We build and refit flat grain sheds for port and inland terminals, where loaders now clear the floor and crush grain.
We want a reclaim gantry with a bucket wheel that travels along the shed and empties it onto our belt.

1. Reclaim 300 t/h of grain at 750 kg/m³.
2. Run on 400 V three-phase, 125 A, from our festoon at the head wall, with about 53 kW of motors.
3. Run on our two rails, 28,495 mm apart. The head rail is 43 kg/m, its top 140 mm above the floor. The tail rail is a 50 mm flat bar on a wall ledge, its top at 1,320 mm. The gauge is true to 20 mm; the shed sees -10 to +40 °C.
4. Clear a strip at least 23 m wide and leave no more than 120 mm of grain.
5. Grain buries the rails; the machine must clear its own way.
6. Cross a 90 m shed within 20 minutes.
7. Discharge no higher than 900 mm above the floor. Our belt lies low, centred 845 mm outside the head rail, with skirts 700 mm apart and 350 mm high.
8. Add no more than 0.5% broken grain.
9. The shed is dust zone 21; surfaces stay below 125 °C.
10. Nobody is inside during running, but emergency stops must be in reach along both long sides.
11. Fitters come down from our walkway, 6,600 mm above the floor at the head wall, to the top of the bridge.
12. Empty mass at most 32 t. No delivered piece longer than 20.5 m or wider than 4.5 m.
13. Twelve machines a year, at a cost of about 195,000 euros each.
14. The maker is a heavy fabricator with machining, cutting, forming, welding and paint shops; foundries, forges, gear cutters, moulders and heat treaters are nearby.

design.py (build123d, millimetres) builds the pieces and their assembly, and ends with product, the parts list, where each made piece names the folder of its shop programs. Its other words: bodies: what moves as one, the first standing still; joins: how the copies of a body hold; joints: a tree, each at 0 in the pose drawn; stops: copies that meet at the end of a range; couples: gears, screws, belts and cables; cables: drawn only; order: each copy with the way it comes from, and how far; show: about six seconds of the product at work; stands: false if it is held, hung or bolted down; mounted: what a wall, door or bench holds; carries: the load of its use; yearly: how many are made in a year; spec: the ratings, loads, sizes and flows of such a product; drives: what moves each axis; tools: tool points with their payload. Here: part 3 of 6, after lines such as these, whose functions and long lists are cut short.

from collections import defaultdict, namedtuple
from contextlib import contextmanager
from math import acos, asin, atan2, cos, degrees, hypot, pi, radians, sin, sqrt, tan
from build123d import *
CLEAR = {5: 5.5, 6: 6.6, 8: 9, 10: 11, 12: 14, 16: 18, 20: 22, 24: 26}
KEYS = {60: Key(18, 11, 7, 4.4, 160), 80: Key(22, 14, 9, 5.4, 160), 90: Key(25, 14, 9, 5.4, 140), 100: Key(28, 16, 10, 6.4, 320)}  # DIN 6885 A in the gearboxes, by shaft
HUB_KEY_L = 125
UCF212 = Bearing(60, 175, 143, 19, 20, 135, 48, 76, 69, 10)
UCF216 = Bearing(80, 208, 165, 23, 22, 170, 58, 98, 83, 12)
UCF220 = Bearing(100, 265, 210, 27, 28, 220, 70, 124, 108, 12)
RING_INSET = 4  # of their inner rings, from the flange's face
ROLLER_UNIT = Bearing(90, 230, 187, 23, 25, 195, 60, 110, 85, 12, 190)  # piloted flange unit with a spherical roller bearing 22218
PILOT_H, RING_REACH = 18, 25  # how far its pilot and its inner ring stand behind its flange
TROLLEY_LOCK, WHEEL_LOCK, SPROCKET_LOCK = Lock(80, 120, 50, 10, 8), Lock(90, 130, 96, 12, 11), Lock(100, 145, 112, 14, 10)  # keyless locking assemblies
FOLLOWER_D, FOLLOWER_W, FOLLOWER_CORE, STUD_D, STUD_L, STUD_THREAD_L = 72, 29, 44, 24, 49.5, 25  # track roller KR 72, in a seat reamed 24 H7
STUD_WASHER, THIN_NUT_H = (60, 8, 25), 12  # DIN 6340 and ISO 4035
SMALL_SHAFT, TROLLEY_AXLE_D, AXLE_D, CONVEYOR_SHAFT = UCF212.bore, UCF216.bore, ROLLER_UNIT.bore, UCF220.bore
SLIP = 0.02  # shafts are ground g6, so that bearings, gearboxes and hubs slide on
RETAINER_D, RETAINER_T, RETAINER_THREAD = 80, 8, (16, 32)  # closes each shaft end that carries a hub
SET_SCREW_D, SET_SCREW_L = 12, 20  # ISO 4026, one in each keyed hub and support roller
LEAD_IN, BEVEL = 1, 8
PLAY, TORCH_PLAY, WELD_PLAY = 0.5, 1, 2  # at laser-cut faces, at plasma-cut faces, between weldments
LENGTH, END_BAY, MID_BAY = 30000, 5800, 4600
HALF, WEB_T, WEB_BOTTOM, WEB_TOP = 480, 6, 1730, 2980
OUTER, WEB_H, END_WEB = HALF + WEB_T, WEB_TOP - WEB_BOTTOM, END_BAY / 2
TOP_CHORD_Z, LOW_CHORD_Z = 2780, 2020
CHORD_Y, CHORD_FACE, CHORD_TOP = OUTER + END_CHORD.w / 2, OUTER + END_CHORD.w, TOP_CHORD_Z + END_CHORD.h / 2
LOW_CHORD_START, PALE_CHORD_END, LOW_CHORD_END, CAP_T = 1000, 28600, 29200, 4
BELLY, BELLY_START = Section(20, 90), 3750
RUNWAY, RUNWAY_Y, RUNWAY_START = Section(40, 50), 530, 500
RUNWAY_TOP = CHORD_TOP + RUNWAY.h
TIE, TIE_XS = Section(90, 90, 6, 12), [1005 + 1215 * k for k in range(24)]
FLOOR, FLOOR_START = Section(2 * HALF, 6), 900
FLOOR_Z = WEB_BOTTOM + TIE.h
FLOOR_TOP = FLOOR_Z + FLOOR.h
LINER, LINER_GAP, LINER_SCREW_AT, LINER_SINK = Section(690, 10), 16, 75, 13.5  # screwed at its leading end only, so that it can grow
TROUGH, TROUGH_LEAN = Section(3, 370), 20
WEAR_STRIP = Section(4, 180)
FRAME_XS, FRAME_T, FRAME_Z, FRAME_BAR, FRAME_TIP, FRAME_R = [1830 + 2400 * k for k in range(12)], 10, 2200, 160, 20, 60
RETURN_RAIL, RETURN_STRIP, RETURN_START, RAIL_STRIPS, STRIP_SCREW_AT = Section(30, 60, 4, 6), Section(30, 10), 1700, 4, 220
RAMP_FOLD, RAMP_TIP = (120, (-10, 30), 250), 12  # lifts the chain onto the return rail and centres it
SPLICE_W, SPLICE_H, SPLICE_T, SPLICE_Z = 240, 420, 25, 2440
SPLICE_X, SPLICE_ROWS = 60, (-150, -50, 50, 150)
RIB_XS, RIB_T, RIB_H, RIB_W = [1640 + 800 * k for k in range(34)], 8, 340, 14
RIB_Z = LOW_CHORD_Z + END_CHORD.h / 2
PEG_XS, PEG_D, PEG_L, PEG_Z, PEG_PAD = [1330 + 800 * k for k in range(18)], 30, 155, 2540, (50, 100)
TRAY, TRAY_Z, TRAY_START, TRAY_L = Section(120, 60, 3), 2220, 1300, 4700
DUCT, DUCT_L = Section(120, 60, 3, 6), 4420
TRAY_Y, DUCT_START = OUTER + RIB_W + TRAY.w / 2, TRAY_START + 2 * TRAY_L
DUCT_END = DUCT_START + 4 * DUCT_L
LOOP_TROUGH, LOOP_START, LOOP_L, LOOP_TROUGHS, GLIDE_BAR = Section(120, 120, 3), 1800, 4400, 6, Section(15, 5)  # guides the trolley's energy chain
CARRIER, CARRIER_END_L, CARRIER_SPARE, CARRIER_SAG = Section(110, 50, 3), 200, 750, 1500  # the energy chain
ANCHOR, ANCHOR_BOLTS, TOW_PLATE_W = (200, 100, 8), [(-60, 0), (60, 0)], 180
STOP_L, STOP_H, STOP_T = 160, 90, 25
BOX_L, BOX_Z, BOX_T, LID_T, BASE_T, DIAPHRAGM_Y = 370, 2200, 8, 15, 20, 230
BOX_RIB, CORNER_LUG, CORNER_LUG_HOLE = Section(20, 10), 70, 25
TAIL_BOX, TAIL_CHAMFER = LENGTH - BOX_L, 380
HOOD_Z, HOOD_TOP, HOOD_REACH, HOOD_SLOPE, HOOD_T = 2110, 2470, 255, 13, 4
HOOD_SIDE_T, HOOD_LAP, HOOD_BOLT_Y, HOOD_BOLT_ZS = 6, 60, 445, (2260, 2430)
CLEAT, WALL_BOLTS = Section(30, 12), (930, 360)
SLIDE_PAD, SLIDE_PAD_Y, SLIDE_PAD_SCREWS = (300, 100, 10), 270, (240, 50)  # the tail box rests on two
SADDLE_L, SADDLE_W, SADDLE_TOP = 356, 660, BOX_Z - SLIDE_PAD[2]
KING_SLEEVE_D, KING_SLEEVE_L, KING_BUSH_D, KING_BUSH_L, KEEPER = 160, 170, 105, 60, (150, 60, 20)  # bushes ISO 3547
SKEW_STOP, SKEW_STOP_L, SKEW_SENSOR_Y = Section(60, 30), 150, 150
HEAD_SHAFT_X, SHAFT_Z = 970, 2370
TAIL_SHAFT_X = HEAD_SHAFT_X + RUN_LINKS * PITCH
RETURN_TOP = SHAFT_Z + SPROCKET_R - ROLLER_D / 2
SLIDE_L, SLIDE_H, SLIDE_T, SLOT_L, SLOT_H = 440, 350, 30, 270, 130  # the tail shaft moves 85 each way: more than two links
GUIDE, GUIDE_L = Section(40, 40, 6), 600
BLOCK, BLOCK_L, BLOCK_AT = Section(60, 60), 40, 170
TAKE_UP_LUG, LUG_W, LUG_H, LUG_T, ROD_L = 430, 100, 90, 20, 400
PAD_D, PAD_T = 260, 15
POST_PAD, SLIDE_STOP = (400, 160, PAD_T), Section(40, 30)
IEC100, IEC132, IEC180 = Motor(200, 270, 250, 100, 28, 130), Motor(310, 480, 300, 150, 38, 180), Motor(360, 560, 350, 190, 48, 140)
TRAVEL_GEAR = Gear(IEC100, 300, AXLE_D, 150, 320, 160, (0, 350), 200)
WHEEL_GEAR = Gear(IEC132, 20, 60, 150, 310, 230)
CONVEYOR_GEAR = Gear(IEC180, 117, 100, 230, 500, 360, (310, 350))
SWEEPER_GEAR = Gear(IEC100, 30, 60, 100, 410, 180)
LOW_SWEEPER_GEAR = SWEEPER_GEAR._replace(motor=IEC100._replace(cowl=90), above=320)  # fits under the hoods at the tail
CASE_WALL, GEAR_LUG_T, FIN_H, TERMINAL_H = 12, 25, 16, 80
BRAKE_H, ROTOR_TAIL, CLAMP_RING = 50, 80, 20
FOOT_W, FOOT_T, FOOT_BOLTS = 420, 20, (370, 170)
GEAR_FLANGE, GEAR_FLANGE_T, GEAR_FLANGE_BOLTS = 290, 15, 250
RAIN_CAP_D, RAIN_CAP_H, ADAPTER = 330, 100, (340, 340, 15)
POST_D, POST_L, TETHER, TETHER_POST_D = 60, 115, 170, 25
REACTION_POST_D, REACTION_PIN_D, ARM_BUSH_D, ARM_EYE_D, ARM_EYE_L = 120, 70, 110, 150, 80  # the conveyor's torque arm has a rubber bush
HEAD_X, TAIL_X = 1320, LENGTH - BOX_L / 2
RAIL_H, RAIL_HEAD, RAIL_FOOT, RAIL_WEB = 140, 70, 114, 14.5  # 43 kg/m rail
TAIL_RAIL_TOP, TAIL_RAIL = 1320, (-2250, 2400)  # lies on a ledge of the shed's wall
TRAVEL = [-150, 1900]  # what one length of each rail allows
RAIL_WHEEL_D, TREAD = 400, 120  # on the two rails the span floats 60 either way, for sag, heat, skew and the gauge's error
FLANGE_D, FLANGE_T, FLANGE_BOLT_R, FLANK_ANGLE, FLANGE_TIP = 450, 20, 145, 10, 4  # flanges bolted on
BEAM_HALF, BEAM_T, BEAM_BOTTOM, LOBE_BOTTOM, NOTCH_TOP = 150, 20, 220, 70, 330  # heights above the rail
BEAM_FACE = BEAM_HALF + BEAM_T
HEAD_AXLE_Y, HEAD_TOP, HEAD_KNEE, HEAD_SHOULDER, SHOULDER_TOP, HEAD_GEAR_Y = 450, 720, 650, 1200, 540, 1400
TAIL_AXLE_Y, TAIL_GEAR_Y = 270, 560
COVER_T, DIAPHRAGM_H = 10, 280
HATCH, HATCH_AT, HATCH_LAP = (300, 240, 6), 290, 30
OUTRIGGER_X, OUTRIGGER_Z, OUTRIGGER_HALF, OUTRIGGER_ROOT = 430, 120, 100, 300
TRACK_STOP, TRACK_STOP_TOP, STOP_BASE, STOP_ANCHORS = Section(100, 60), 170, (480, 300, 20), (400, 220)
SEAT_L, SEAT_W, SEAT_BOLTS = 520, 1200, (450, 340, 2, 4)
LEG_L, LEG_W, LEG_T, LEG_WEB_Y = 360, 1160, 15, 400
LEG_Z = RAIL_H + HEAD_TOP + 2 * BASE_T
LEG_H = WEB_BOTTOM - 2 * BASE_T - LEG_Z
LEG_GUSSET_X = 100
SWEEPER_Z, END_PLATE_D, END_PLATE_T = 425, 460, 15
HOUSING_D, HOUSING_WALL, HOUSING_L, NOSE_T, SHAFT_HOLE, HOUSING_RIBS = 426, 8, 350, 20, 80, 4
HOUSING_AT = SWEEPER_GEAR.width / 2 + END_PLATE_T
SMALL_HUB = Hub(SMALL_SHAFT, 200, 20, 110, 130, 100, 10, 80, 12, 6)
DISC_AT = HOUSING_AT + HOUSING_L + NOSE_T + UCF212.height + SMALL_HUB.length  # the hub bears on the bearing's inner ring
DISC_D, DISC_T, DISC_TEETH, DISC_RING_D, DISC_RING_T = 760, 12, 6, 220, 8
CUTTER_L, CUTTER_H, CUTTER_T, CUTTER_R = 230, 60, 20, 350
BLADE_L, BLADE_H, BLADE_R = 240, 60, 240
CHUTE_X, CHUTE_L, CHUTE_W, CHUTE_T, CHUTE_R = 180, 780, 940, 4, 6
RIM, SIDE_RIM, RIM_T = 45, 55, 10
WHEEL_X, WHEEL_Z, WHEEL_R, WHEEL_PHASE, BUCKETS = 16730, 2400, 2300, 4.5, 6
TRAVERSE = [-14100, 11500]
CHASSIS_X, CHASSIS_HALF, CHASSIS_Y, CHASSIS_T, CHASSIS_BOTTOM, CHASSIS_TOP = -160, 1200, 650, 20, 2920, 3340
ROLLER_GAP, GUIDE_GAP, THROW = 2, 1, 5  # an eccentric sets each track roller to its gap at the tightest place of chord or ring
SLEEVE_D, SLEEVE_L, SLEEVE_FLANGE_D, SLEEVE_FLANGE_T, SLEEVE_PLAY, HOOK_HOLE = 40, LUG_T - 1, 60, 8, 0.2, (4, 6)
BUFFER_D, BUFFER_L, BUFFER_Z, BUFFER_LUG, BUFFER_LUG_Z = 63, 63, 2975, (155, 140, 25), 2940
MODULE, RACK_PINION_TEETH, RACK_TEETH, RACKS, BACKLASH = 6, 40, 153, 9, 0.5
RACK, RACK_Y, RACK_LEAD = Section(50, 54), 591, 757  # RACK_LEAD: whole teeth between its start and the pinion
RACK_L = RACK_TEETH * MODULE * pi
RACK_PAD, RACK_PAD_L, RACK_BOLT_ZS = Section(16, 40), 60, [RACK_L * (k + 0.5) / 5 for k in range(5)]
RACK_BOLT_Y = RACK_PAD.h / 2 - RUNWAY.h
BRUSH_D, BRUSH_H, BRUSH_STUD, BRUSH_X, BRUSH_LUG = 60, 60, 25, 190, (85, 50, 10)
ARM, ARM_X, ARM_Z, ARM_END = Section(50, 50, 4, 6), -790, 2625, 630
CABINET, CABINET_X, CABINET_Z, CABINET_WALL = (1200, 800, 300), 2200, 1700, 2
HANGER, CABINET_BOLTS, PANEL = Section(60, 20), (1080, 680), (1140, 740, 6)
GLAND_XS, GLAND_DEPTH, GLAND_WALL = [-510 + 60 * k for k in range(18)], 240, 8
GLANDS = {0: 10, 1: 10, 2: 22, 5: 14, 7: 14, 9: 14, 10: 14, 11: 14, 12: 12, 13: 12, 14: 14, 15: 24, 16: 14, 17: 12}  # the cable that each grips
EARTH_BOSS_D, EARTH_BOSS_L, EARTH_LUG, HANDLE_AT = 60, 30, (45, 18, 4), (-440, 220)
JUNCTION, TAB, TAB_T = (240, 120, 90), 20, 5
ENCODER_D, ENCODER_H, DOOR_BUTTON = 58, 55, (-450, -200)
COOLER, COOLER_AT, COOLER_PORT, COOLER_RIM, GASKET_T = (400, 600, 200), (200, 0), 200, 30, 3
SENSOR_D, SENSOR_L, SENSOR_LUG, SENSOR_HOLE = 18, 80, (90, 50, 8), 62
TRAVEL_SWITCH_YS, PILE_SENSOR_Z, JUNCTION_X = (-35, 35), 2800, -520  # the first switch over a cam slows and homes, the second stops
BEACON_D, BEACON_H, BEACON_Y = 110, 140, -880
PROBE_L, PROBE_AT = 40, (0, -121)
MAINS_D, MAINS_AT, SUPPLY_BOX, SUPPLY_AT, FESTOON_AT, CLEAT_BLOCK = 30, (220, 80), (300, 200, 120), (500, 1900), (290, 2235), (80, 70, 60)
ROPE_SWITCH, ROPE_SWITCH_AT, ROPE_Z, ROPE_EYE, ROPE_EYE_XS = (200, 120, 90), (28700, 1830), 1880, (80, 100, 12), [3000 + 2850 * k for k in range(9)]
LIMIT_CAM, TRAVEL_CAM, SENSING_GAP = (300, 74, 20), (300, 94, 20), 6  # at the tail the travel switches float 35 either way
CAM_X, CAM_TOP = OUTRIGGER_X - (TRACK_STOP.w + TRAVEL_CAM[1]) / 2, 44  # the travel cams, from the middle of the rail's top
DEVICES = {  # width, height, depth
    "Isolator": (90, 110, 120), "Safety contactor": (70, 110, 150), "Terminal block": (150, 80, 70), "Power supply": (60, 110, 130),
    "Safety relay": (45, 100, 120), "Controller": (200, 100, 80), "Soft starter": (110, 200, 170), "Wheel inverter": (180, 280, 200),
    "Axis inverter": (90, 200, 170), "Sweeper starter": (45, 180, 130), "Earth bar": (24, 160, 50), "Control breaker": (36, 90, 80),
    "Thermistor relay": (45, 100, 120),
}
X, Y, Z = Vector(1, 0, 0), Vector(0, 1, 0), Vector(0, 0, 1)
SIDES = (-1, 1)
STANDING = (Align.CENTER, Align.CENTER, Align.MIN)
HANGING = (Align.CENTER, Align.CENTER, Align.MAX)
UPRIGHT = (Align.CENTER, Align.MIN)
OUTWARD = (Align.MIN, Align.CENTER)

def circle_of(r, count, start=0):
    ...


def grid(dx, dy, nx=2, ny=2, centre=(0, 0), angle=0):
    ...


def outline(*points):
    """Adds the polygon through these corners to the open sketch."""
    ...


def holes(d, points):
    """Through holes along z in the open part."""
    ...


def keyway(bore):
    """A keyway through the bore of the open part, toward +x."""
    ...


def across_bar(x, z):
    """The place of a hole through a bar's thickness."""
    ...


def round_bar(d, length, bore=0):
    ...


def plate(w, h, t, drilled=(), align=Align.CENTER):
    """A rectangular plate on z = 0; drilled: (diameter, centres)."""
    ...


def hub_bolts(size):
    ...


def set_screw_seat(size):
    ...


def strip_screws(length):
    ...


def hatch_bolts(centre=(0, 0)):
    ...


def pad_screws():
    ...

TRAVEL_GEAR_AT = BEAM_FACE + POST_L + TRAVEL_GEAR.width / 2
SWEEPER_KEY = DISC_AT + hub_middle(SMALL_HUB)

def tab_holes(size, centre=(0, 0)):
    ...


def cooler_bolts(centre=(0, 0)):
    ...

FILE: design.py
def make_take_up_rod():
    with BuildPart() as rod:
        Cylinder(12, ROD_L, align=HANGING)
    return rod.part


def make_key(d, length):
    """As it lies in a shaft along z."""
    key = KEYS[d]
    with BuildPart() as piece:
        with BuildSketch(Plane.YZ.offset(d / 2 - key.shaft_depth)):
            SlotOverall(length, key.w, rotation=90)
        extrude(amount=key.h)
    return piece.part


def make_bearing_housing(size):
    with BuildPart() as housing:
        with BuildSketch():
            RectangleRounded(size.side, size.side, (size.side - size.holes) / 2)
        extrude(amount=size.flange)
        Cylinder(size.boss_d / 2, size.boss_h, align=STANDING)
        chamfer(housing.edges().sort_by(Axis.Z)[-1], 8)
        if size.pilot_d:
            Cylinder(size.pilot_d / 2, PILOT_H, align=HANGING)
        Hole(size.ring_d / 2 + 0.025)
        holes(size.hole_d, grid(size.holes, size.holes))
        if size is UCF220:
            holes(8, [PROBE_AT])
    return housing.part


def ring_screw_seat(size):
    return Pos(size.ring_d / 2, 0, (size.boss_h + size.height) / 2) * Rot(0, 90, 0)


def make_bearing_ring(size):
    with BuildPart() as ring:
        with Locations((0, 0, size.height)):
            Cylinder(size.ring_d / 2, size.height + (RING_REACH if size.pilot_d else -RING_INSET), align=HANGING)
        Hole(size.bore / 2)
        with Locations(ring_screw_seat(size)):
            Hole(size.screw / 2, size.ring_d / 2)
    return ring.part


def make_track_roller_stud():
    """Its collar bears on z = 0."""
    with BuildPart() as stud:
        Cylinder(STUD_D / 2, STUD_L, align=HANGING)
        Cylinder(FOLLOWER_CORE / 2, FOLLOWER_W + 2, align=STANDING)
    return stud.part


def make_track_roller():
    with BuildPart() as ring:
        with Locations((0, 0, 1)):
            Cylinder(FOLLOWER_D / 2, FOLLOWER_W, align=STANDING)
        Hole(FOLLOWER_CORE / 2 + 0.025)
    return ring.part


def make_buffer():
    with BuildPart() as buffer:
        Cylinder(BUFFER_D / 2, BUFFER_L, align=STANDING)
        chamfer(buffer.edges().sort_by(Axis.Z)[-1], 8)
        Cylinder(6, BUFFER_LUG[2], align=HANGING)
    return buffer.part


def make_rack_brush():
    with BuildPart() as brush:
        Cylinder(BRUSH_D / 2, BRUSH_H, align=HANGING)
        Cylinder(6, BRUSH_STUD, align=STANDING)
    return brush.part


def make_energy_chain_end():
    with BuildPart() as bracket:
        Box(CARRIER_END_L, CARRIER.w, CARRIER.h, align=STANDING)
        with Locations((0, 0, CARRIER.wall)):
            Box(CARRIER_END_L, CARRIER.w - 2 * GLIDE_BAR.w, CARRIER.h, align=STANDING, mode=Mode.SUBTRACT)
        holes(CLEAR[8], ANCHOR_BOLTS)
    return bracket.part


def make_festoon_clamp():
    with BuildPart() as clamp:
        Box(*CLEAT_BLOCK, align=STANDING)
        Box(2 * CLEAT_BLOCK[0], CLEAT_BLOCK[1], TAB_T, align=STANDING)
        holes(MAINS_D + PLAY, [across_bar(0, CLEAT_BLOCK[2] / 2)])
        holes(CLEAR[8], ANCHOR_BOLTS)
    return clamp.part


def motor_seat(gear):
    """Where the motor's flange meets the gear case, whose output lies along z."""
    return Pos(0, gear.offset, gear.width / 2) if gear.offset else Pos(0, gear.above, 0) * Rot(-90, 0, 0)


def output_gear_r(gear):
    return gear.half - CASE_WALL - 8


def make_gear_case(gear):
    neck = 0 if gear.offset else gear.above / 4
    motor = gear.motor
    with BuildPart() as case:
        with BuildSketch(), Locations((0, -gear.half)):
            RectangleRounded(2 * gear.half, gear.half + gear.above - neck, gear.half * (0.7 if gear.offset else 0.25), align=UPRIGHT)
        extrude(amount=gear.width / 2, both=True)
        if neck:
            with Locations(motor_seat(gear)):
                Cone(gear.width / 2 - 10, motor.flange_d / 2 - 20, neck, align=HANGING)
                Cylinder(motor.flange_d / 2, 15, align=HANGING)
        if gear.lug:
            eye, t, hole = (ARM_EYE_D, ARM_EYE_L, ARM_BUSH_D) if gear is CONVEYOR_GEAR else (POST_D, GEAR_LUG_T, CLEAR[20])
            with BuildSketch(Plane.XY.offset(-gear.width / 2)):
                SlotCenterPoint((gear.lug[0] / 2, gear.lug[1] / 2), gear.lug, eye)
            extrude(amount=t)
            holes(hole, [gear.lug])
        elif gear is WHEEL_GEAR:
            with BuildSketch(Plane.XZ.offset(gear.half)):
                Rectangle(FOOT_W, gear.width)
                with Locations(*grid(*FOOT_BOLTS)):
                    Circle(CLEAR[16] / 2, mode=Mode.SUBTRACT)
            extrude(amount=FOOT_T)
        else:
            with Locations((0, 0, gear.width / 2)):
                Box(GEAR_FLANGE, GEAR_FLANGE, GEAR_FLANGE_T, align=HANGING)
            holes(CLEAR[12], grid(GEAR_FLANGE_BOLTS, GEAR_FLANGE_BOLTS))
        Cylinder(gear.half - CASE_WALL, gear.width - 5 * CASE_WALL, mode=Mode.SUBTRACT)  # oil bath
        Hole(gear.bore / 2 + CASE_WALL + 0.025)
        with Locations(motor_seat(gear)):
            Cylinder(input_shaft(gear)[0] + 5, input_shaft(gear)[1] + 5, align=HANGING, mode=Mode.SUBTRACT)
    return case.part


def input_shaft(gear):
    """Radius and length of the pinion shaft."""
    return (gear.offset - output_gear_r(gear) - 0.1, gear.width * 0.6) if gear.offset else (gear.motor.shaft_d / 2, gear.above - output_gear_r(gear) - 0.1)


def make_gear_output(gear):
    with BuildPart() as output:
        Cylinder(gear.bore / 2 + CASE_WALL, gear.width)
        Cylinder(output_gear_r(gear), gear.width / 3)
        with Locations((0, 0, -gear.width / 2)):
            Cylinder(gear.bore / 2 + CASE_WALL, CLAMP_RING, align=HANGING)
        Hole(gear.bore / 2)
        keyway(gear.bore)
    return output.part


def make_torque_bush():
    return round_bar(ARM_BUSH_D, ARM_EYE_L, REACTION_PIN_D)


def make_stator(motor):
    """Finned frame with its flange, end shields and terminal box."""
    with BuildPart() as frame:
        with BuildSketch():
            Circle(motor.d / 2 - FIN_H)
            with PolarLocations(motor.d / 2 - FIN_H, 16):
                Rectangle(2 * FIN_H - 2, FIN_H / 2)
        extrude(amount=motor.length)
        Cylinder(motor.flange_d / 2, 15, align=STANDING)
        with Locations((0, -motor.d / 2 - TERMINAL_H / 2 + FIN_H, motor.length / 2)):
            Box(motor.d / 2, TERMINAL_H + 2 * FIN_H, motor.d / 2)
        with Locations((0, 0, motor.length / 2)):
            Cylinder(motor.rotor_d / 2 + PLAY, motor.length - 60, mode=Mode.SUBTRACT)
        Hole(motor.shaft_d / 2 + 0.025)
    return frame.part


def make_rotor(gear):
    motor = gear.motor
    with BuildPart() as rotor:
        Cylinder(motor.shaft_d / 2, motor.length + ROTOR_TAIL, align=STANDING)
        Cylinder(motor.shaft_d / 2, 5, align=HANGING)
        with Locations((0, 0, -5)):
            Cylinder(input_shaft(gear)[0], input_shaft(gear)[1] - 5, align=HANGING)
        with Locations((0, 0, motor.length / 2)):
            Cylinder(motor.rotor_d / 2, motor.length - 61)
    return rotor.part


def make_brake(motor):
    return round_bar(motor.d * 0.7, BRAKE_H, motor.shaft_d + 1)


def make_motor_encoder(motor):
    return round_bar(80, ROTOR_TAIL - BRAKE_H, motor.shaft_d + 1)


def make_cowl(motor):
    with BuildPart() as cowl:
        Cylinder(motor.d / 2, motor.cowl, align=STANDING)
        chamfer(cowl.edges().sort_by(Axis.Z)[-1], motor.d / 8)
        offset(amount=-3, openings=cowl.faces().sort_by(Axis.Z)[0], kind=Kind.INTERSECTION)
        holes(motor.d / 10, circle_of(motor.d / 4, 8))
    return cowl.part


def make_sweeper_adapter():
    return plate(*ADAPTER, [(IEC100.flange_d, [(0, 0)])])


def make_rain_cap():
    collar, eave = IEC100.d / 2, RAIN_CAP_H / 5
    with BuildPart() as cap:
        with BuildSketch(Plane.XZ):
            outline((collar - 3, 0), (collar, 0), (collar, eave), (RAIN_CAP_D / 2, eave), (RAIN_CAP_D / 2, eave + 5), (0, RAIN_CAP_H), (0, RAIN_CAP_H - 4), (collar - 3, RAIN_CAP_H / 2))
        revolve(axis=Axis.Z)
    return cap.part


def make_axle_encoder():
    """Its tether lies on z = 0 and points along +x."""
    with BuildPart() as body:
        with BuildSketch():
            SlotCenterPoint((TETHER / 2, 0), (TETHER, 0), 30)
        extrude(amount=TAB_T)
        Cylinder(ENCODER_D / 2, ENCODER_H, align=STANDING)
        Cylinder(10.025, ENCODER_H - 10, align=STANDING, mode=Mode.SUBTRACT)
        holes(CLEAR[8], [(TETHER, 0)])
    return body.part


def make_encoder_spindle():
    with BuildPart() as spindle:
        Cylinder(10, ENCODER_H - 10, align=STANDING)
        Cylinder(5, 15, align=HANGING)
    return spindle.part


def make_sensor():
    return round_bar(SENSOR_D, SENSOR_L)


def make_warning_beacon():
    with BuildPart() as beacon:
        Cylinder(BEACON_D / 2, BEACON_H, align=STANDING)
        fillet(beacon.edges().sort_by(Axis.Z)[-1], BEACON_D / 3)
        Cylinder(SENSOR_D / 2, 20, align=HANGING)
    return beacon.part


def make_bearing_probe():
    with BuildPart() as probe:
        Cylinder(7, PROBE_L, align=STANDING)
        Cylinder(4, 20, align=HANGING)
    return probe.part


def make_stop_button():
    with BuildPart() as button:
        Cylinder(11, 30, align=HANGING)
        Cylinder(15, 20, align=STANDING)
        with Locations((0, 0, 20)):
            Cone(30, 22, 16, align=STANDING)
    return button.part


def make_earth_lug():
    with BuildPart() as lug:
        with BuildSketch(), Locations((-EARTH_LUG[1] / 2, 0)):
            Rectangle(*EARTH_LUG[:2], align=OUTWARD)
        extrude(amount=EARTH_LUG[2])
        Hole(CLEAR[8] / 2)
    return lug.part


def make_isolator_handle():
    """Its spindle reaches through the door to the isolator."""
    with BuildPart() as handle:
        Cylinder(4, CABINET[2] + TAB_T - CABINET_WALL - PANEL[2] - DEVICES["Isolator"][2] - 2 * PLAY, align=HANGING)
        Cylinder(11, 15, align=HANGING)
        Cylinder(38, 15, align=STANDING)
        Box(20, 90, 45, align=STANDING)
    return handle.part


def make_device(size):
    """A unit of switchgear with two fixing tabs."""
    w, h, depth = size
    with BuildPart() as device:
        Box(w, h, depth, align=STANDING)
        Box(w, h + 2 * TAB, TAB_T, align=STANDING)
        holes(CLEAR[5], tab_holes(size))
    return device.part


def make_junction_box():
    w, h, depth = JUNCTION
    with BuildPart() as box:
        Box(w, h, depth, align=STANDING)
        Box(w, h + 2 * TAB, TAB_T, align=STANDING)
        with Locations((0, 0, depth)):
            Hole(11, 40)
        holes(CLEAR[5], tab_holes(JUNCTION))
    return box.part


def make_cabinet():
    """Its back lies on z = 0; the glands hang below it."""
    w, h, depth = CABINET
    with BuildPart() as cabinet:
        Box(w, h, depth, align=STANDING)
        offset(amount=-CABINET_WALL, openings=cabinet.faces().sort_by(Axis.Z)[-1], kind=Kind.INTERSECTION)
        for k, d in GLANDS.items():
            with Locations(Pos(GLAND_XS[k], -h / 2, GLAND_DEPTH) * Rot(90, 0, 0)):
                Cylinder(d / 2 + GLAND_WALL, 25, align=STANDING)
                Hole((d + PLAY) / 2, 30)
        with Locations(Pos(-w / 2, *MAINS_AT) * Rot(0, -90, 0)):
            Cylinder(MAINS_D / 2 + GLAND_WALL, 25, align=STANDING)
            Hole((MAINS_D + PLAY) / 2, 30)
        holes(CLEAR[12], grid(*CABINET_BOLTS))
    return cabinet.part


def make_cabinet_door():
    return plate(CABINET[0], CABINET[1], TAB_T, [(22, [DOOR_BUTTON, HANDLE_AT]), (CLEAR[8], cooler_bolts(COOLER_AT)), (COOLER_PORT, grid(0, COOLER[1] / 2, 1, 2, COOLER_AT))])


def make_cabinet_cooler():
    with BuildPart() as cooler:
        Box(*COOLER, align=STANDING)
        Box(COOLER[0] + 2 * COOLER_RIM, COOLER[1] + 2 * COOLER_RIM, TAB_T, align=STANDING)
        holes(CLEAR[8], cooler_bolts())
    return cooler.part


# ======== Where each copy sits, what it moves with, what holds it and when it goes in

places, bodies, joins, joints, couples, drives = defaultdict(list), {"track": []}, [], [], [], []
open_groups, open_bodies = [[]], ["track"]


def frame(origin, z_dir, x_dir):
    return Location(Plane(origin, x_dir, z_dir))


def spot(place, *local):
    return (place * Pos(*local)).position


def axis_of(place, local=Z):
    return spot(place, *local) - place.position


def listed(vector, digits=3):
    return [round(v, digits) + 0.0 for v in vector]


def along(x, y, z):
    """A bar that runs toward the tail."""
    return frame((x, y, z), X, Y)


def outward(x, side, y, z):
    """Upright on a face that looks to that side."""
    return frame((x, side * y, z), Y * side, X * -side)


def lengthwise(x, side, y, t, z, toward=1):
    """An upright plate between y and y + t on that side."""
    return outward(x, -toward, -toward * side * (y + t * (side == toward)), z)


def crosswise(x, t, side, y, z):
    """An upright plate between x and x + t that reaches out to that side."""
    return frame((x + t * (side < 0), side * y, z), X * side, Y * side)


def copy_of(name, place, body=None):
    places[name].append(place)
    copy = f"{name}-{len(places[name])}"
    bodies.setdefault(body or open_bodies[-1], []).append(copy)
    return copy


def place_of(copy):
    name, _, number = copy.rpartition("-")
    return places[name][int(number) - 1]


def step(copies, way, travel):
    """way: where they come from, a list of moves from their place outward, or how they are made in place."""
    if isinstance(way, str):
        how = {"in_place": way}
    elif isinstance(way, list):
        how = {"path": [listed(move) for move in way]}
    else:
        how = {"from": listed(way, 6), "travel": travel}
    open_groups[-1].append({"put": list(copies), **how})


def join(copy, **partners):
    for kind, others in partners.items():
        joins.extend([copy, other, kind] for other in ([others] if isinstance(others, str) else others))


def put(name, place, way=None, travel=300, body=None, **partners):
    copy = copy_of(name, place, body)
    step([copy], axis_of(place) if way is None else way, travel)
    join(copy, **partners)
    return copy


def put_all(name, spots, way=None, travel=300, body=None, **partners):
    copies = [copy_of(name, place, body) for place in spots]
    step(copies, axis_of(spots[0]) if way is None else way, travel)
    for copy in copies:
        join(copy, **partners)
    return copies


def bolts(d, length, face, points, body=None, then=()):
    """Bolts whose heads bear on the xy plane of face. then: the rest of the way out of a closed room."""
    way = [axis_of(face) * (length + 60), *then] if then else None
    return put_all(f"Bolt M{d}x{length}", [face * Pos(p) for p in points], way, length + 10, body)


def liner_screws_at(faces, way=None, travel=300):
    """Countersunk screws, seated just under these faces."""
    put_all("Liner screw", [face * Pos(0, 0, -0.03) for face in faces], way, travel)


@contextmanager
def group(name, way, travel=300, body=None):
    """What is built aside and then goes in as one."""
    open_groups.append([])
    open_bodies.append(body or open_bodies[-1])
    yield
    open_bodies.pop()
    steps = open_groups.pop()
    open_groups[-1].append({"group": name, "steps": steps})
    step(["@" + name], way, travel)


def hinge(name, on, place):
    joints.append({"name": name, "type": "hinge", "on": on, "moves": name, "at": listed(place.position), "axis": listed(axis_of(place))})


def lock(output, axle):
    join(output, clamp=axle)  # by the gearbox's own clamp ring, whose slit and screw are not drawn


def locking_assembly(size, middle, axle, boss, body=None, way=None):
    put(f"Locking assembly {size.bore}x{size.d}", middle, way, 500, body, clamp=[axle, boss])


def retainer(end, body=None, then=()):
    put("Retainer", end, [axis_of(end) * 60, *then], body=body)
    put("Bolt M16x35", end * Pos(0, 0, RETAINER_T), [axis_of(end) * 60, *then], body=body)


def flange_bearing(size, face, turning, travel=400, then=(), longer=0):
    kind, (d, length) = {UCF212: (212, (16, 40)), UCF216: (216, (20, 45)), UCF220: (220, (24, 55)), ROLLER_UNIT: (22218, (20, 45))}[size]
    housing, upright = f"Bearing {kind} housing", frame(face.position, axis_of(face), Z)
    with group(f"bearing {kind} {len(places[housing]) + 1}", [axis_of(face) * travel, *then] if then else axis_of(face), travel):
        step([copy_of(housing, face), copy_of(f"Bearing {kind} inner ring", upright, turning)], axis_of(face), 100)
        put(f"Set screw M{size.screw}x{size.screw}", upright * ring_screw_seat(size) * Pos(0, 0, size.screw - (size.ring_d - size.bore + SLIP) / 2), travel=150, body=turning)
    bolts(d, length + longer, face * Pos(0, 0, size.flange), grid(size.holes, size.holes), then=then)


def track_roller(face):
    step([copy_of("Track roller stud", face), copy_of("Track roller", face)], axis_of(face), 100)


def eccentric_roller(face, then=()):
    """face: the hole in a lug. then: the way out for what goes on behind the lug."""
    put("Eccentric sleeve", face, travel=100)
    track_roller(face * Pos(THROW, 0, SLEEVE_FLANGE_T))
    behind = face * Pos(THROW, 0, -LUG_T) * Rot(180, 0, 0)
    put("Stud washer", behind, [axis_of(behind) * 30, *then])
    put("Nut M24x1.5", behind * Pos(0, 0, STUD_WASHER[1]), [axis_of(behind) * 30, *then])

def gearmotor(kind, gear, case, keyed, turning, axle, travel=500, turned=0):
    """A bought gearmotor on its shaft. keyed: the place of the key in its bore. Gives the case and the output."""
    motor = case * motor_seat(gear) * Rot(0, 0, turned)
    back, rotor_body = motor * Pos(0, 0, gear.motor.length), f"{turning} rotor"
    unit = [copy_of(f"{kind} gear case", case), copy_of(f"{kind} gear output", keyed, turning), copy_of(f"{kind} motor rotor", motor, rotor_body), copy_of(f"{kind} motor stator", motor), copy_of(f"{kind} motor cowl", back)]
    if kind in BRAKED:
        unit += [copy_of(f"{kind} motor brake", back), copy_of(f"{kind} motor encoder", back * Pos(0, 0, BRAKE_H))]
    if gear is SWEEPER_GEAR:
        unit.append(copy_of("Sweeper adapter", motor * Pos(0, 0, -ADAPTER[2])))
    if gear is CONVEYOR_GEAR:
        unit.append(copy_of("Conveyor torque bush", case * Pos(*gear.lug, -gear.width / 2)))
    step(unit, axis_of(case) * (1 if travel > 0 else -1), abs(travel))
    if axle:
        lock(unit[1], axle)
    hinge(rotor_body, open_bodies[-1], motor)
    couples.append({"follows": rotor_body, "drive": turning, "ratio": gear.ratio, "between": [unit[2], unit[1]], "unit": True})
    return unit[:2]


def key(d, place, body=None, long=False, travel=50):
    size = KEYS[d]
    put(f"Key {size.w}x{size.h}x{size.length if long else HUB_KEY_L}", place, axis_of(place, X), travel, body)


def set_screw(size, boss, turning, then=()):
    at = place_of(boss) * set_screw_seat(size) * Pos(0, 0, SET_SCREW_L - (size.boss_d - size.bore + SLIP) / 2)
    put(f"Set screw M{SET_SCREW_D}x{SET_SCREW_L}", at, [axis_of(at) * 120, *then], body=turning)


def torque_bolt(gear, case):
    bolts(20, 50, case * Pos(0, 0, GEAR_LUG_T - gear.width / 2), [gear.lug])


def axle_encoder(face, turning):
    """On the end of a shaft; face is the bearing's seat, with the tether post toward its +x."""
    seat = face * Pos(0, 0, POST_L)
    step([copy_of("Axle encoder", seat), copy_of("Axle encoder spindle", seat, turning)], axis_of(face), 100)
    bolts(8, 20, seat * Pos(0, 0, TAB_T), [(TETHER, 0)])


def sensor(name, lug, reach, hole=(SENSOR_HOLE, 0), t=SENSOR_LUG[2]):
    """Screwed through a sensor lug, with its face so far below the lug."""
    put(name, lug * Pos(*hole, -reach), travel=reach + 20)
    put("Sensor nut", lug * Pos(*hole, t), travel=SENSOR_L)


def earth_lug(boss):
    seat = boss * Pos(0, 0, EARTH_BOSS_L) * Rot(0, 0, -90)
    put("Earth lug", seat, travel=220)
    put("Bolt M8x20", seat * Pos(0, 0, EARTH_LUG[2]), travel=220)


def wall_box(name, size, face):
    put(name, face * Pos(0, 0, RIB_T))
    put_all("Panel screw", [face * Pos(*p, RIB_T + TAB_T) for p in tab_holes(size)], travel=220)


def junction_box(face):
    wall_box("Junction box", JUNCTION, face)
    put("Stop button", face * Pos(0, 0, RIB_T + JUNCTION[2]), travel=220)


BRAKED = ("Travel", "Traverse", "Wheel")

# ---- Carriage and bogie


def sweeper_frame(x, rail_top, side, gear_y):
    return outward(x, side, gear_y, rail_top + SWEEPER_Z)


def axle_frame(x, rail_top, y, motor_way):
    """z points toward the head, y from the axle toward its motor."""
    return frame((x, y, rail_top + RAIL_WHEEL_D / 2), -X, motor_way.cross(-X))


def track_stops(name, rail_copy, top, foot, height):
    """A stop and a cam at each end of the travel; top: the middle of the rail's top under the bridge."""
    for s, limit in zip(SIDES, TRAVEL):
        back = limit + s * (OUTRIGGER_HALF + BUFFER_L + TRACK_STOP.h)
        y = back - s * TRACK_STOP.h / 2
        base = put("Stop base", top * Pos((foot + STOP_BASE[0]) / 2, y, -height), weld=rail_copy)
        post = put(name, top * Pos(OUTRIGGER_X, y, STOP_BASE[2] - height), weld=base)
        put("Travel cam", top * frame((CAM_X - TRAVEL_CAM[1] / 2, back - s * TRAVEL_CAM[0] / 2, CAM_TOP - TRAVEL_CAM[2]), Z, -Y), weld=post)


def beam_fittings(sides, top, sweepers, drive, idle):
    """What is welded to both the carriage and the bogie."""
    for at in sweepers:
        end = put("Sweeper end plate", at * Pos(0, 0, HOUSING_AT - END_PLATE_T), weld=sides)
        housing = put("Sweeper housing", at * Pos(0, 0, HOUSING_AT), weld=end)
        turns = [at * Rot(0, 0, 360 * (k + 0.5) / HOUSING_RIBS) for k in range(HOUSING_RIBS)]
        put_all("Housing rib", [turn * frame((HOUSING_D / 2, RIB_T / 2, HOUSING_AT), -Y, X) for turn in turns], axis_of(at), 400, weld=housing)
        put("Sweeper nose", at * Pos(0, 0, HOUSING_AT + HOUSING_L), weld=housing)
    shelf = put("Switch shelf", top * Pos(BEAM_FACE, 0, LOBE_BOTTOM), X, weld=sides[1])
    put_all("Buffer arm", [top * lengthwise(0, s, OUTRIGGER_HALF - BUFFER_LUG[2], BUFFER_LUG[2], 0) for s in SIDES], X, weld=[sides[1], shelf])
    put("Torque post", drive * Pos(*TRAVEL_GEAR.lug, BEAM_FACE), weld=sides[0])
    put("Tether post", idle * Pos(TETHER, 0, BEAM_FACE), weld=sides[0])


def sweeper(name, at):
    hinge(name, open_bodies[-1], at)
    kind, gear = ("Sweeper", SWEEPER_GEAR) if name.startswith("head") else ("Low sweeper", LOW_SWEEPER_GEAR)
    unit = gearmotor(kind, gear, at, at, name, None, turned=180 * (gear is LOW_SWEEPER_GEAR))
    open_groups[-1][-1].update({"from": listed(Z), "travel": 900})
    bolts(12, 30, at * Pos(0, 0, SWEEPER_GEAR.width / 2 - GEAR_FLANGE_T) * Rot(180, 0, 0), grid(GEAR_FLANGE_BOLTS, GEAR_FLANGE_BOLTS))
    with group(f"{name} shaft", axis_of(at), 700, name):
        axle = put("Sweeper shaft", at)
        key(SMALL_SHAFT, at, long=True)
    lock(unit[1], axle)
    flange_bearing(UCF212, at * Pos(0, 0, HOUSING_AT + HOUSING_L + NOSE_T), name)
    key(SMALL_SHAFT, at * Pos(0, 0, SWEEPER_KEY), name, travel=300)
    face = at * Pos(0, 0, DISC_AT)
    set_screw(SMALL_HUB, put("Flange hub", face, body=name), name, [Z * 600])
    retainer(face * Pos(0, 0, SMALL_HUB.spigot_h), name)
    with group(f"{name} disc", axis_of(at), 300, name):
        disc = put("Sweeper disc", face)
        turns = [face * Rot(0, 0, 360 * k / DISC_TEETH) for k in range(DISC_TEETH)]
        put_all("Rim cutter", [turn * frame((CUTTER_R, -CUTTER_T / 2, 0), Y, Z) for turn in turns], axis_of(at), weld=disc)
        put_all("Face cutter", [turn * Rot(0, 0, 180 / DISC_TEETH) * frame((BLADE_R, DISC_T / 2, DISC_T), -Y, X) for turn in turns], axis_of(at), weld=disc)
    put("Disc ring", face * Pos(0, 0, DISC_T), body=name)
    bolts(12, 40, face * Pos(0, 0, DISC_T + DISC_RING_T), hub_bolts(SMALL_HUB), name)
    drives.append({"joint": name, "by": unit, "rated": 410, "peak": 800, "speed": 288, "brake": False})


def wheelset(name, at, rail_copy, driven):
    hinge(name, open_bodies[-1], at)
    with group(f"{name} set", -Z, 500, name):
        axle = put("Drive axle" if driven else "Idle axle", at)
        wheel = put("Rail wheel", at * Pos(0, 0, -TREAD / 2), -axis_of(at), 400)
        locking_assembly(WHEEL_LOCK, at, axle, wheel)
        faces = [at * turn * Pos(0, 0, TREAD / 2) for turn in (Rot(0, 0, 0), Rot(180, 0, 0))]
        for face in faces:
            put("Wheel spacer", face, travel=500)  # faced to suit the welded beam
            put("Wheel flange", face, travel=500)
        bolts(16, 180, faces[0] * Pos(0, 0, FLANGE_T), circle_of(FLANGE_BOLT_R, 4, 45))
        put_all("Nut M16", [faces[1] * Pos(*p, FLANGE_T) for p in circle_of(FLANGE_BOLT_R, 4, 45)], travel=40)
    for turn in (Rot(0, 0, 0), Rot(180, 0, 0)):
        flange_bearing(ROLLER_UNIT, at * turn * Pos(0, 0, BEAM_FACE), name)
    couples.append({"follows": name, "drive": "travel", "between": [wheel, rail_copy], "friction": True})
    if driven:
        case = at * Pos(0, 0, TRAVEL_GEAR_AT)
        key(AXLE_D, case, name, long=True)
        travel_units.append(gearmotor("Travel", TRAVEL_GEAR, case, case, name, axle, turned=-90 * round(axis_of(at, Y).Z)))
        torque_bolt(TRAVEL_GEAR, case)
    else:
        axle_encoder(at * Pos(0, 0, BEAM_FACE), name)


def beam_sides(name, x, rail_top):
    return [put(name, along(x + offset_x, 0, rail_top)) for offset_x in (-BEAM_FACE, BEAM_HALF)]


def running_gear(end, rail_copy, top, sweepers, drive, idle):
    for word, at in zip(("front", "rear"), sweepers):
        sweeper(f"{end} {word} sweeper", at)
    wheelset(f"{end} idle wheel", idle, rail_copy, False)
    wheelset(f"{end} drive wheel", drive, rail_copy, True)
    for s, y in zip(SIDES, TRAVEL_SWITCH_YS):
        put("Buffer", top * outward(OUTRIGGER_X, s, OUTRIGGER_HALF, OUTRIGGER_Z), [Y * s * 40, Z * 300])
        sensor("Limit switch", top * Pos(0, 0, LOBE_BOTTOM), LOBE_BOTTOM - CAM_TOP - SENSING_GAP, (CAM_X, y), COVER_T)


def head_carriage(rail_copy):
    sweepers = [sweeper_frame(HEAD_X, RAIL_H, s, HEAD_GEAR_Y) for s in SIDES]
    drive, idle = axle_frame(HEAD_X, RAIL_H, -HEAD_AXLE_Y, Z), axle_frame(HEAD_X, RAIL_H, HEAD_AXLE_Y, Y)
    covers = []
    with group("carriage weldment", Z):
        sides = beam_sides("Carriage side", HEAD_X, RAIL_H)
        for s in SIDES:
            slope = Vector(0, s * (HEAD_SHOULDER - HEAD_KNEE), SHOULDER_TOP - HEAD_TOP).normalized()
            put("Beam diaphragm", outward(HEAD_X, s, HEAD_KNEE + DIAPHRAGM_H, RAIL_H + BEAM_BOTTOM), Z, 700, weld=sides)
            covers.append(frame((HEAD_X, s * HEAD_KNEE, RAIL_H + HEAD_TOP), slope.cross(X * s), slope))
            put("Carriage cover", covers[-1], Z, weld=sides)
        put("Leg seat", Pos(HEAD_X, 0, RAIL_H + HEAD_TOP), weld=sides)
        beam_fittings(sides, head_top, sweepers, drive, idle)
    running_gear("head", rail_copy, head_top, sweepers, drive, idle)
    for cover in covers:
        outside = cover * Pos(HATCH_AT, 0) * Rot(180, 0, 0)
        put("Hatch", outside)
        bolts(6, 16, outside * Pos(0, 0, HATCH[2]), hatch_bolts())
    with group("leg", Z):
        foot = put("Leg flange", Pos(HEAD_X, 0, LEG_Z - BASE_T))
        webs = put_all("Leg web", [outward(HEAD_X, s, LEG_WEB_Y, LEG_Z) for s in SIDES], Z, weld=foot)
        plates = [put("Leg plate", frame((HEAD_X + s * (LEG_L / 2 - LEG_T), 0, LEG_Z), X * s, Y * s), weld=[foot, *webs]) for s in SIDES]
        put("Leg flange", Pos(HEAD_X, 0, LEG_Z + LEG_H), weld=plates + webs)
        put("Junction plate", head_junction, weld=webs[1])
        put("Junction plate", head_stop, weld=webs[0])
    junction_box(head_junction)
    bolts(20, 40, Pos(HEAD_X, 0, LEG_Z), grid(*SEAT_BOLTS))
    return plates[1]


def tail_bogie(rail_copy):
    sweepers = [sweeper_frame(TAIL_X, TAIL_RAIL_TOP, s, TAIL_GEAR_Y) for s in SIDES]
    drive, idle = (axle_frame(TAIL_X, TAIL_RAIL_TOP, s * TAIL_AXLE_Y, Y) for s in (1, -1))
    saddle, sleeve_foot = Pos(TAIL_X, 0, SADDLE_TOP), Pos(TAIL_X, 0, SADDLE_TOP - BASE_T - KING_SLEEVE_L)
    with group("bogie weldment", Z):
        sides = beam_sides("Bogie side", TAIL_X, TAIL_RAIL_TOP)
        walls = put_all("Beam diaphragm", [outward(TAIL_X, s, DIAPHRAGM_Y, SADDLE_TOP - BASE_T - DIAPHRAGM_H) for s in SIDES], Z, 400, weld=sides)
        with group("saddle with sleeve", Z):
            low = put("Bogie floor", sleeve_foot * Pos(0, 0, -LID_T), weld=sides + walls)
            sleeve = put("King sleeve", sleeve_foot, weld=low)
            put("Bogie saddle", saddle * Pos(0, 0, -BASE_T), weld=[sleeve, *sides, *walls])
        beam_fittings(sides, tail_top, sweepers, drive, idle)
    put("King bush", sleeve_foot * Pos(0, 0, LEAD_IN), -Z, 900, press=sleeve)
    put("King bush", sleeve_foot * Pos(0, 0, KING_SLEEVE_L - LEAD_IN - KING_BUSH_L), press=sleeve)
    put_all("Slide pad", [saddle * Pos(0, s * SLIDE_PAD_Y) for s in SIDES])
    liner_screws_at([saddle * Pos(*p, SLIDE_PAD[2]) for p in pad_screws()])
    running_gear("tail", rail_copy, tail_top, sweepers, drive, idle)


# ---- Girder


def bay(kind, start, webs, before=None):
    """The long members of one bay, on webs that are there: {side: [(copy, from x, to x)]}. Gives them by name."""
    end = start + (MID_BAY if kind == "Middle" else END_BAY)
    head, parts = start == 0, {}

    def begins(inset):
        return inset if head else start

    def webs_at(x):
        return [copy for s in SIDES for copy, a, b in webs[s] if a <= x < b]

    all_webs = [copy for s in SIDES for copy, *_ in webs[s]]
    floor_start, floor_l = begins(FLOOR_START), end - start - FLOOR_START * (kind == "End")
    parts["floor"] = put(f"{kind} floor", along(floor_start, 0, FLOOR_Z + FLOOR.h / 2), -Z, weld=all_webs)
    xs = [x for x in TIE_XS if start < x < end]
    for x, tie in zip(xs, put_all("Cross tie", [outward(x, 1, -HALF, WEB_BOTTOM + TIE.h / 2) for x in xs], -Z, weld=parts["floor"])):
        join(tie, weld=webs_at(x))
    for s in SIDES:
        own = [copy for copy, *_ in webs[s]]
        parts["web", s], parts["first web", s] = own[-1], own[0]
        parts["top", s] = put(f"{kind} chord", along(begins(CAP_T), s * CHORD_Y, TOP_CHORD_Z), Y * s, weld=own)
        low = "Middle chord" if kind == "Middle" else "Head low chord" if head else "Tail low chord"
        parts["low", s] = put(low, along(begins(LOW_CHORD_START), s * CHORD_Y, LOW_CHORD_Z), Y * s, weld=own)
        belly_start = begins(BELLY_START)
        parts["belly", s] = put(f"{kind} belly bar", along(belly_start, s * (OUTER - BELLY.w / 2), WEB_BOTTOM - BELLY.h / 2), -Z, weld=webs_at(belly_start)[s > 0])
        parts["runway", s] = put(f"{kind} runway", along(begins(RUNWAY_START), s * RUNWAY_Y, CHORD_TOP + RUNWAY.h / 2), Z, weld=parts["top", s])
        for web, a, b in webs[s]:
            put_all("Web rib", [crosswise(x, RIB_T, s, OUTER, RIB_Z) for x in RIB_XS if a < x < b], Y * s, weld=web)
            if s < 0 and a < PEG_XS[-1]:
                pads = put_all("Peg pad", [outward(x, s, OUTER, PEG_Z) for x in PEG_XS if a < x < b], weld=web)
                for pad, peg in zip(pads, put_all("Cable peg", [place_of(pad) * Pos(0, 0, WEB_T) for pad in pads])):
                    join(peg, weld=pad)
    xs = [x for x in FRAME_XS if start < x < end]
    frames = put_all("Cross frame", [along(x, 0, FRAME_Z) for x in xs], Z, 900)
    for x, copy in zip(xs, frames):
        join(copy, weld=webs_at(x))
    parts["return"] = put(f"{kind} return rail", along(begins(RETURN_START), 0, RETURN_TOP - RETURN_STRIP.h - RETURN_RAIL.h / 2), Z, weld=frames)
    strip = (end - start - RETURN_START * (kind == "End")) / RAIL_STRIPS
    strips.extend((f"{kind} return strip", begins(RETURN_START) + RAMP_FOLD[0] + k * strip, strip) for k in range(RAIL_STRIPS))
    for s in SIDES:
        top = Vector(0, s * HALF, FLOOR_TOP + TROUGH.h * cos(radians(TROUGH_LEAN)))
        leaning = along(floor_start, top.Y, top.Z) * Rot(0, 0, -s * TROUGH_LEAN) * Pos(-s * TROUGH.w / 2, -TROUGH.h / 2)
        parts["trough", s] = put(f"{kind} trough side", leaning, X, END_BAY + 100, weld=[copy for copy, *_ in webs[s]])
        put(f"{kind} wear strip", along(begins(RUNWAY_START), s * (HALF - WEAR_STRIP.w / 2), TOP_CHORD_Z), X, END_BAY + 100, weld=[copy for copy, *_ in webs[s]] + frames)
    liners.extend((f"{kind} liner", floor_start + k * floor_l / 2, floor_l / 2 - LINER_GAP) for k in (0, 1))
    if before:
        butt_welds(before, parts)
    return parts


def butt_welds(before, after):
    """Joins the long members of two bays end to end."""
    for key, copy in before.items():
        if key[0] != "first web":
            join(after[("first web", key[1]) if key[0] == "web" else key], weld=copy)


def end_box(x, wall, base, lid, webs):
    walls = put_all(wall, [along(x + dx, 0, BOX_Z + BASE_T) for dx in (0, BOX_L - BOX_T)], Z, 900, weld=webs)
    inner = put_all("Box diaphragm", [outward(x + BOX_L / 2, s, DIAPHRAGM_Y, BOX_Z + BASE_T) for s in SIDES], Z, 900, weld=walls)
    put(base, Pos(x + BOX_L / 2, 0, BOX_Z), -Z, 600, weld=walls + inner)
    top = put(lid, Pos(x + BOX_L / 2, 0, WEB_TOP - LID_T), weld=walls + webs)
    for wall, dx in zip(walls, (-BOX_RIB.h / 2, BOX_L + BOX_RIB.h / 2)):
        put_all("Box rib", [frame((x + dx, s * DIAPHRAGM_Y, BOX_Z + BASE_T), Z, Y) for s in SIDES], Z, 900, weld=wall)
    return walls[1], top


def take_up_frame(x, away, side):
    """On the web's outside at a conveyor shaft; its x points to the nearer end."""
    return frame((x, side * OUTER, SHAFT_Z), Y * side, X * away)


def take_up(x, away, side, web):
    at = take_up_frame(x, away, side)
    with group(f"take-up slide {len(places['Take-up slide']) + 1}", Y * side):
        slide = put("Take-up slide", at)
        put("Take-up block", at * frame((BLOCK_AT, 0, SLIDE_T + BLOCK.w / 2), X, Y), Y * side, weld=slide)
        if away > 0 and side > 0:
            put("Tether post", at * Pos(-TETHER, 0, SLIDE_T), weld=slide)
    for s in SIDES:
        put("Take-up guide", at * frame((s * GUIDE_L / 2, s * (SLIDE_H / 2 + GUIDE.wall + WELD_PLAY / 2), GUIDE.w), X * -s, -Z), Y * side, weld=web)
    pad = put("Load pad", at * Pos(TAKE_UP_LUG + LUG_T / 2, 0), weld=web)
    put("Take-up lug", at * frame((TAKE_UP_LUG, 0, PAD_T), X, Z), Y * side, weld=pad)
    if away < 0:
        put("Slide stop", at * frame((-(SLIDE_L + SLIDE_STOP.w) / 2, GUIDE.h - SLIDE_H / 2, SLIDE_STOP.h / 2), Y, X), Y * side, weld=web)


def chord_cap(x, toward, side, z, chord):
    put("Chord cap", frame((x, side * CHORD_Y, z), X * toward, Y * toward), weld=chord)


def head_section():
    webs = {s: [(put("Head web", lengthwise(0, s, HALF, WEB_T, WEB_BOTTOM), Y * s), 0, END_WEB)] for s in SIDES}
    for s in SIDES:
        webs[s].append((put("Inner web", lengthwise(END_BAY, s, HALF, WEB_T, WEB_BOTTOM, -1), Y * s, weld=webs[s][0][0]), END_WEB, END_BAY))
    parts = bay("End", 0, webs)
    ends = [parts["first web", s] for s in SIDES]
    end_box(0, "Box plate", "Head box base", "Head lid", ends)
    put("Chute seat", Pos(CHUTE_X + CHUTE_L / 2, 0, WEB_BOTTOM - RIM_T), -Z, weld=ends)
    seat = put("Leg seat", Pos(HEAD_X, 0, WEB_BOTTOM - BASE_T), -Z, weld=ends)
    for s, web in zip(SIDES, ends):
        put_all("Leg gusset", [crosswise(HEAD_X + e * LEG_GUSSET_X - LEG_T / 2, LEG_T, s, OUTER, WEB_BOTTOM) for e in SIDES], Y * s, weld=[web, seat, parts["low", s]])
        put("Side rib", Pos(BOX_L, s * (OUTER + BOX_RIB.h / 2), BOX_Z), Y * s, weld=web)
        take_up(HEAD_SHAFT_X, -1, s, web)
        put("Wall cleat", frame((CHUTE_X + WEB_T + CLEAT.h / 2, s * WALL_BOLTS[0] / 2, WEB_BOTTOM), Z, Y), -X, 400, weld=web)
        chord_cap(CAP_T, -1, s, TOP_CHORD_Z, parts["top", s])
        chord_cap(LOW_CHORD_START, -1, s, LOW_CHORD_Z, parts["low", s])
    post = conveyor_case * Pos(*CONVEYOR_GEAR.lug, -CONVEYOR_GEAR.width / 2 - POST_L)
    put("Reaction post", post, weld=put("Post pad", post * Pos(0, 0, -PAD_T), weld=parts["low", 1]))
    put("Supply plate", supply_face, weld=ends[1])
    put("Anchor plate", festoon_face * Pos(0, 0, -ANCHOR[2]), weld=put("Tow arm", outward(FESTOON_AT[0], 1, OUTER, FESTOON_AT[1]), weld=ends[1]))
    put("Earth boss", girder_earth, weld=parts["low", 1])
    put_all("Cabinet hanger", [cabinet_back * Pos(s * CABINET_BOLTS[0] / 2, 0, -HANGER.h) for s in SIDES], weld=parts["low", 1])
    return parts


def middle_section():
    built = []
    for k in range(4):
        start, last = END_BAY + k * MID_BAY, k == 3
        name = "Splice web" if k in (0, 3) else "Middle web"
        webs = {s: [(put(name, lengthwise(start + last * MID_BAY, s, HALF, WEB_T, WEB_BOTTOM, -1 if last else 1), X), start, start + MID_BAY)] for s in SIDES}
        built.append(bay("Middle", start, webs, built[-1] if built else None))
    return built


def tail_section():
    start = LENGTH - END_BAY
    webs = {s: [(put("Inner web", lengthwise(start, s, HALF, WEB_T, WEB_BOTTOM), Y * s), start, start + END_WEB)] for s in SIDES}
    for s in SIDES:
        webs[s].append((put("Tail web", lengthwise(LENGTH, s, HALF, WEB_T, WEB_BOTTOM), Y * s, weld=webs[s][0][0]), start + END_WEB, LENGTH))
    parts = bay("End", start, webs)
    ends = [parts["web", s] for s in SIDES]
    put("Tail pan", Pos(LENGTH - FLOOR_START, 0, FLOOR_Z), X, 1000, weld=[parts["floor"], *ends])
    wall, lid = end_box(TAIL_BOX, "Tail box plate", "Tail box base", "Tail lid", ends)
    put_all("Lid rib", [along(TAIL_BOX, s * DIAPHRAGM_Y, WEB_TOP + BOX_RIB.h / 2) for s in SIDES], Z, weld=lid)
    put_all("Corner lug", [lengthwise(LENGTH - CORNER_LUG / 2 - BOX_T, s, HALF - LID_T - BOX_T, LID_T, WEB_TOP) for s in SIDES], Z, weld=lid)
    put_all("Skew stop", [frame((LENGTH + SKEW_STOP.h / 2, s * SADDLE_W / 2, SADDLE_TOP - BASE_T), Z, Y) for s in SIDES], X, weld=wall)
    put("Sensor lug", skew_lug, weld=wall)
    for s, web in zip(SIDES, ends):
        take_up(TAIL_SHAFT_X, 1, s, web)
        stub = put("Chord stub", along(PALE_CHORD_END, s * CHORD_Y, LOW_CHORD_Z), Y * s, weld=[web, parts["low", s]])
        chord_cap(LENGTH - CAP_T, 1, s, TOP_CHORD_Z, parts["top", s])
        chord_cap(LOW_CHORD_END, 1, s, LOW_CHORD_Z, stub)
    put("Junction plate", tail_junction, weld="Chord stub-1")
    return parts


def hoods():
    for word, s in zip(("front", "rear"), SIDES):
        with group(f"{word} hood", Y * s, 400):
            cheeks = put_all("Hood side", [crosswise(x, HOOD_SIDE_T, s, HALF, HOOD_Z) for x in (TAIL_BOX + BOX_T, LENGTH - BOX_T - HOOD_SIDE_T)], Y * s)
            put("Hood roof", frame((TAIL_X, s * OUTER, HOOD_TOP - HOOD_T - WELD_PLAY), Z, Y * s) * Rot(0, HOOD_SLOPE, 0), Y * s, weld=cheeks)
    for e in SIDES:
        face = frame((TAIL_X + e * BOX_L / 2, 0, 0), X * e, Y * e)
        bolts(6, 16, face, [(s * HOOD_BOLT_Y, z) for s in SIDES for z in HOOD_BOLT_ZS], then=[Z * 900])


def rope_switch_face(side):
    return outward(ROPE_SWITCH_AT[0], side, OUTER, ROPE_SWITCH_AT[1])


def girder():
    with group("head section", Z):
        head = head_section()
    with group("middle section", X):
        middle = middle_section()
    with group("tail section", X):
        tail = tail_section()
    butt_welds(head, middle[0])
    butt_welds(middle[-1], tail)
    for x in (END_BAY, LENGTH - END_BAY):  # the sections travel singly; on site the splice plates align and hold them for the butt welds
        for s in SIDES:
            put("Splice plate", outward(x, s, HALF - SPLICE_T, SPLICE_Z), [Y * -s * 100, Z * 900])
            bolts(20, 30, outward(x, s, OUTER, SPLICE_Z), [(dx * SPLICE_X, row) for dx in SIDES for row in SPLICE_ROWS])
    bays = [head, *middle, tail]

    def bay_at(x):
        return bays[max(0, min(5, int((x - END_BAY) // MID_BAY) + 1))]

    def web_at(x, side):
        return bay_at(x)["first web" if x < END_WEB or LENGTH - END_BAY <= x < LENGTH - END_WEB else "web", side]

    def ribs(side, start, length):
        return [f"Web rib-{k + 1}" for k, place in enumerate(places["Web rib"]) if place.position.Y * side > 0 and start + RIB_T < place.position.X < start + length - RIB_T][::2]

    for k in range(RACKS):
        start = RACK_START + k * RACK_L
        xs, z = [start + at for at in RACK_BOLT_ZS], RUNWAY_TOP + RACK_BOLT_Y
        for x, pad in zip(xs, put_all("Rack pad", [along(x - RACK_PAD_L / 2, RACK_Y - (RACK.w + RACK_PAD.w) / 2, z) for x in xs], Z)):
            join(pad, weld=bay_at(x)["runway", 1])
        put("Rack", along(start, RACK_Y, RUNWAY_TOP), Z)
        put_all("Bolt M16x65", [outward(x, 1, RACK_Y + RACK.w / 2, z) for x in xs], travel=100)
    put("Return ramp", frame((RETURN_START + RAMP_FOLD[0], 0, RETURN_TOP - RETURN_STRIP.h), Z, -X), weld=head["return"])
    for name, start, length in strips:
        put(name, along(start, 0, RETURN_TOP - RETURN_STRIP.h / 2), Z)
        liner_screws_at([Pos(start + x, 0, RETURN_TOP) for x in strip_screws(length)])
    for s in SIDES:
        for x, eye in zip(ROPE_EYE_XS, put_all("Rope eye", [crosswise(x, ROPE_EYE[2], s, OUTER, ROPE_Z) for x in ROPE_EYE_XS], Y * s)):
            join(eye, weld=web_at(x, s))
        put("Junction plate", rope_switch_face(s), weld=tail["web", s])
    for s in SIDES:
        for toward, limit in zip(SIDES, TRAVERSE):
            x = WHEEL_X + CHASSIS_X + toward * (CHASSIS_HALF + BUFFER_L) + limit
            put("Trolley stop", lengthwise(x, s, RUNWAY_Y - STOP_T / 2, STOP_T, RUNWAY_TOP, toward), Z, weld=bay_at(x)["runway", s])
    for start in (TRAY_START, TRAY_START + TRAY_L):
        put("Cable tray", along(start, -TRAY_Y, TRAY_Z), -Y, weld=ribs(-1, start, TRAY_L))
    for start in (LOOP_START + k * LOOP_L for k in range(LOOP_TROUGHS)):
        trough = put("Loop trough", along(start, TRAY_Y, TRAY_Z), Y, weld=ribs(1, start, LOOP_L))
        if start + LOOP_L < fixed_end.position.X:
            y, z = (LOOP_TROUGH.w - GLIDE_BAR.w) / 2 - LOOP_TROUGH.wall, TRAY_Z + LOOP_TROUGH.wall + CARRIER.h - GLIDE_BAR.h / 2
            put_all("Glide bar", [along(start, TRAY_Y + s * y, z) for s in SIDES], [Z * 100, Y * 300], weld=trough)
        elif start < fixed_end.position.X:
            put("Anchor plate", fixed_end * Pos(0, 0, -ANCHOR[2]), [Z * 150, Y * 300], weld=trough)
    for k in range(4):
        start = DUCT_START + k * DUCT_L
        duct = put("Cable duct", along(start, -TRAY_Y, TRAY_Z + DUCT.h / 2), -Y, weld=ribs(-1, start, DUCT_L))
    for toward, limit in zip(SIDES, TRAVERSE):
        x = WHEEL_X + ARM_X + limit
        put("Limit cam", frame((x, -OUTER, ARM_Z - LIMIT_CAM[2] / 2), Z, -X), -Y, weld=web_at(x, -1))
    put("Duct guard", Pos(DUCT_END, -TRAY_Y, TRAY_Z), -Y, weld=duct)
    for x, web in ((TRAY_START - RIB_T, head["first web", -1]), (PALE_CHORD_END, tail["web", -1])):
        put("Tray end", crosswise(x, RIB_T, -1, OUTER, RIB_Z), -Y, weld=web)
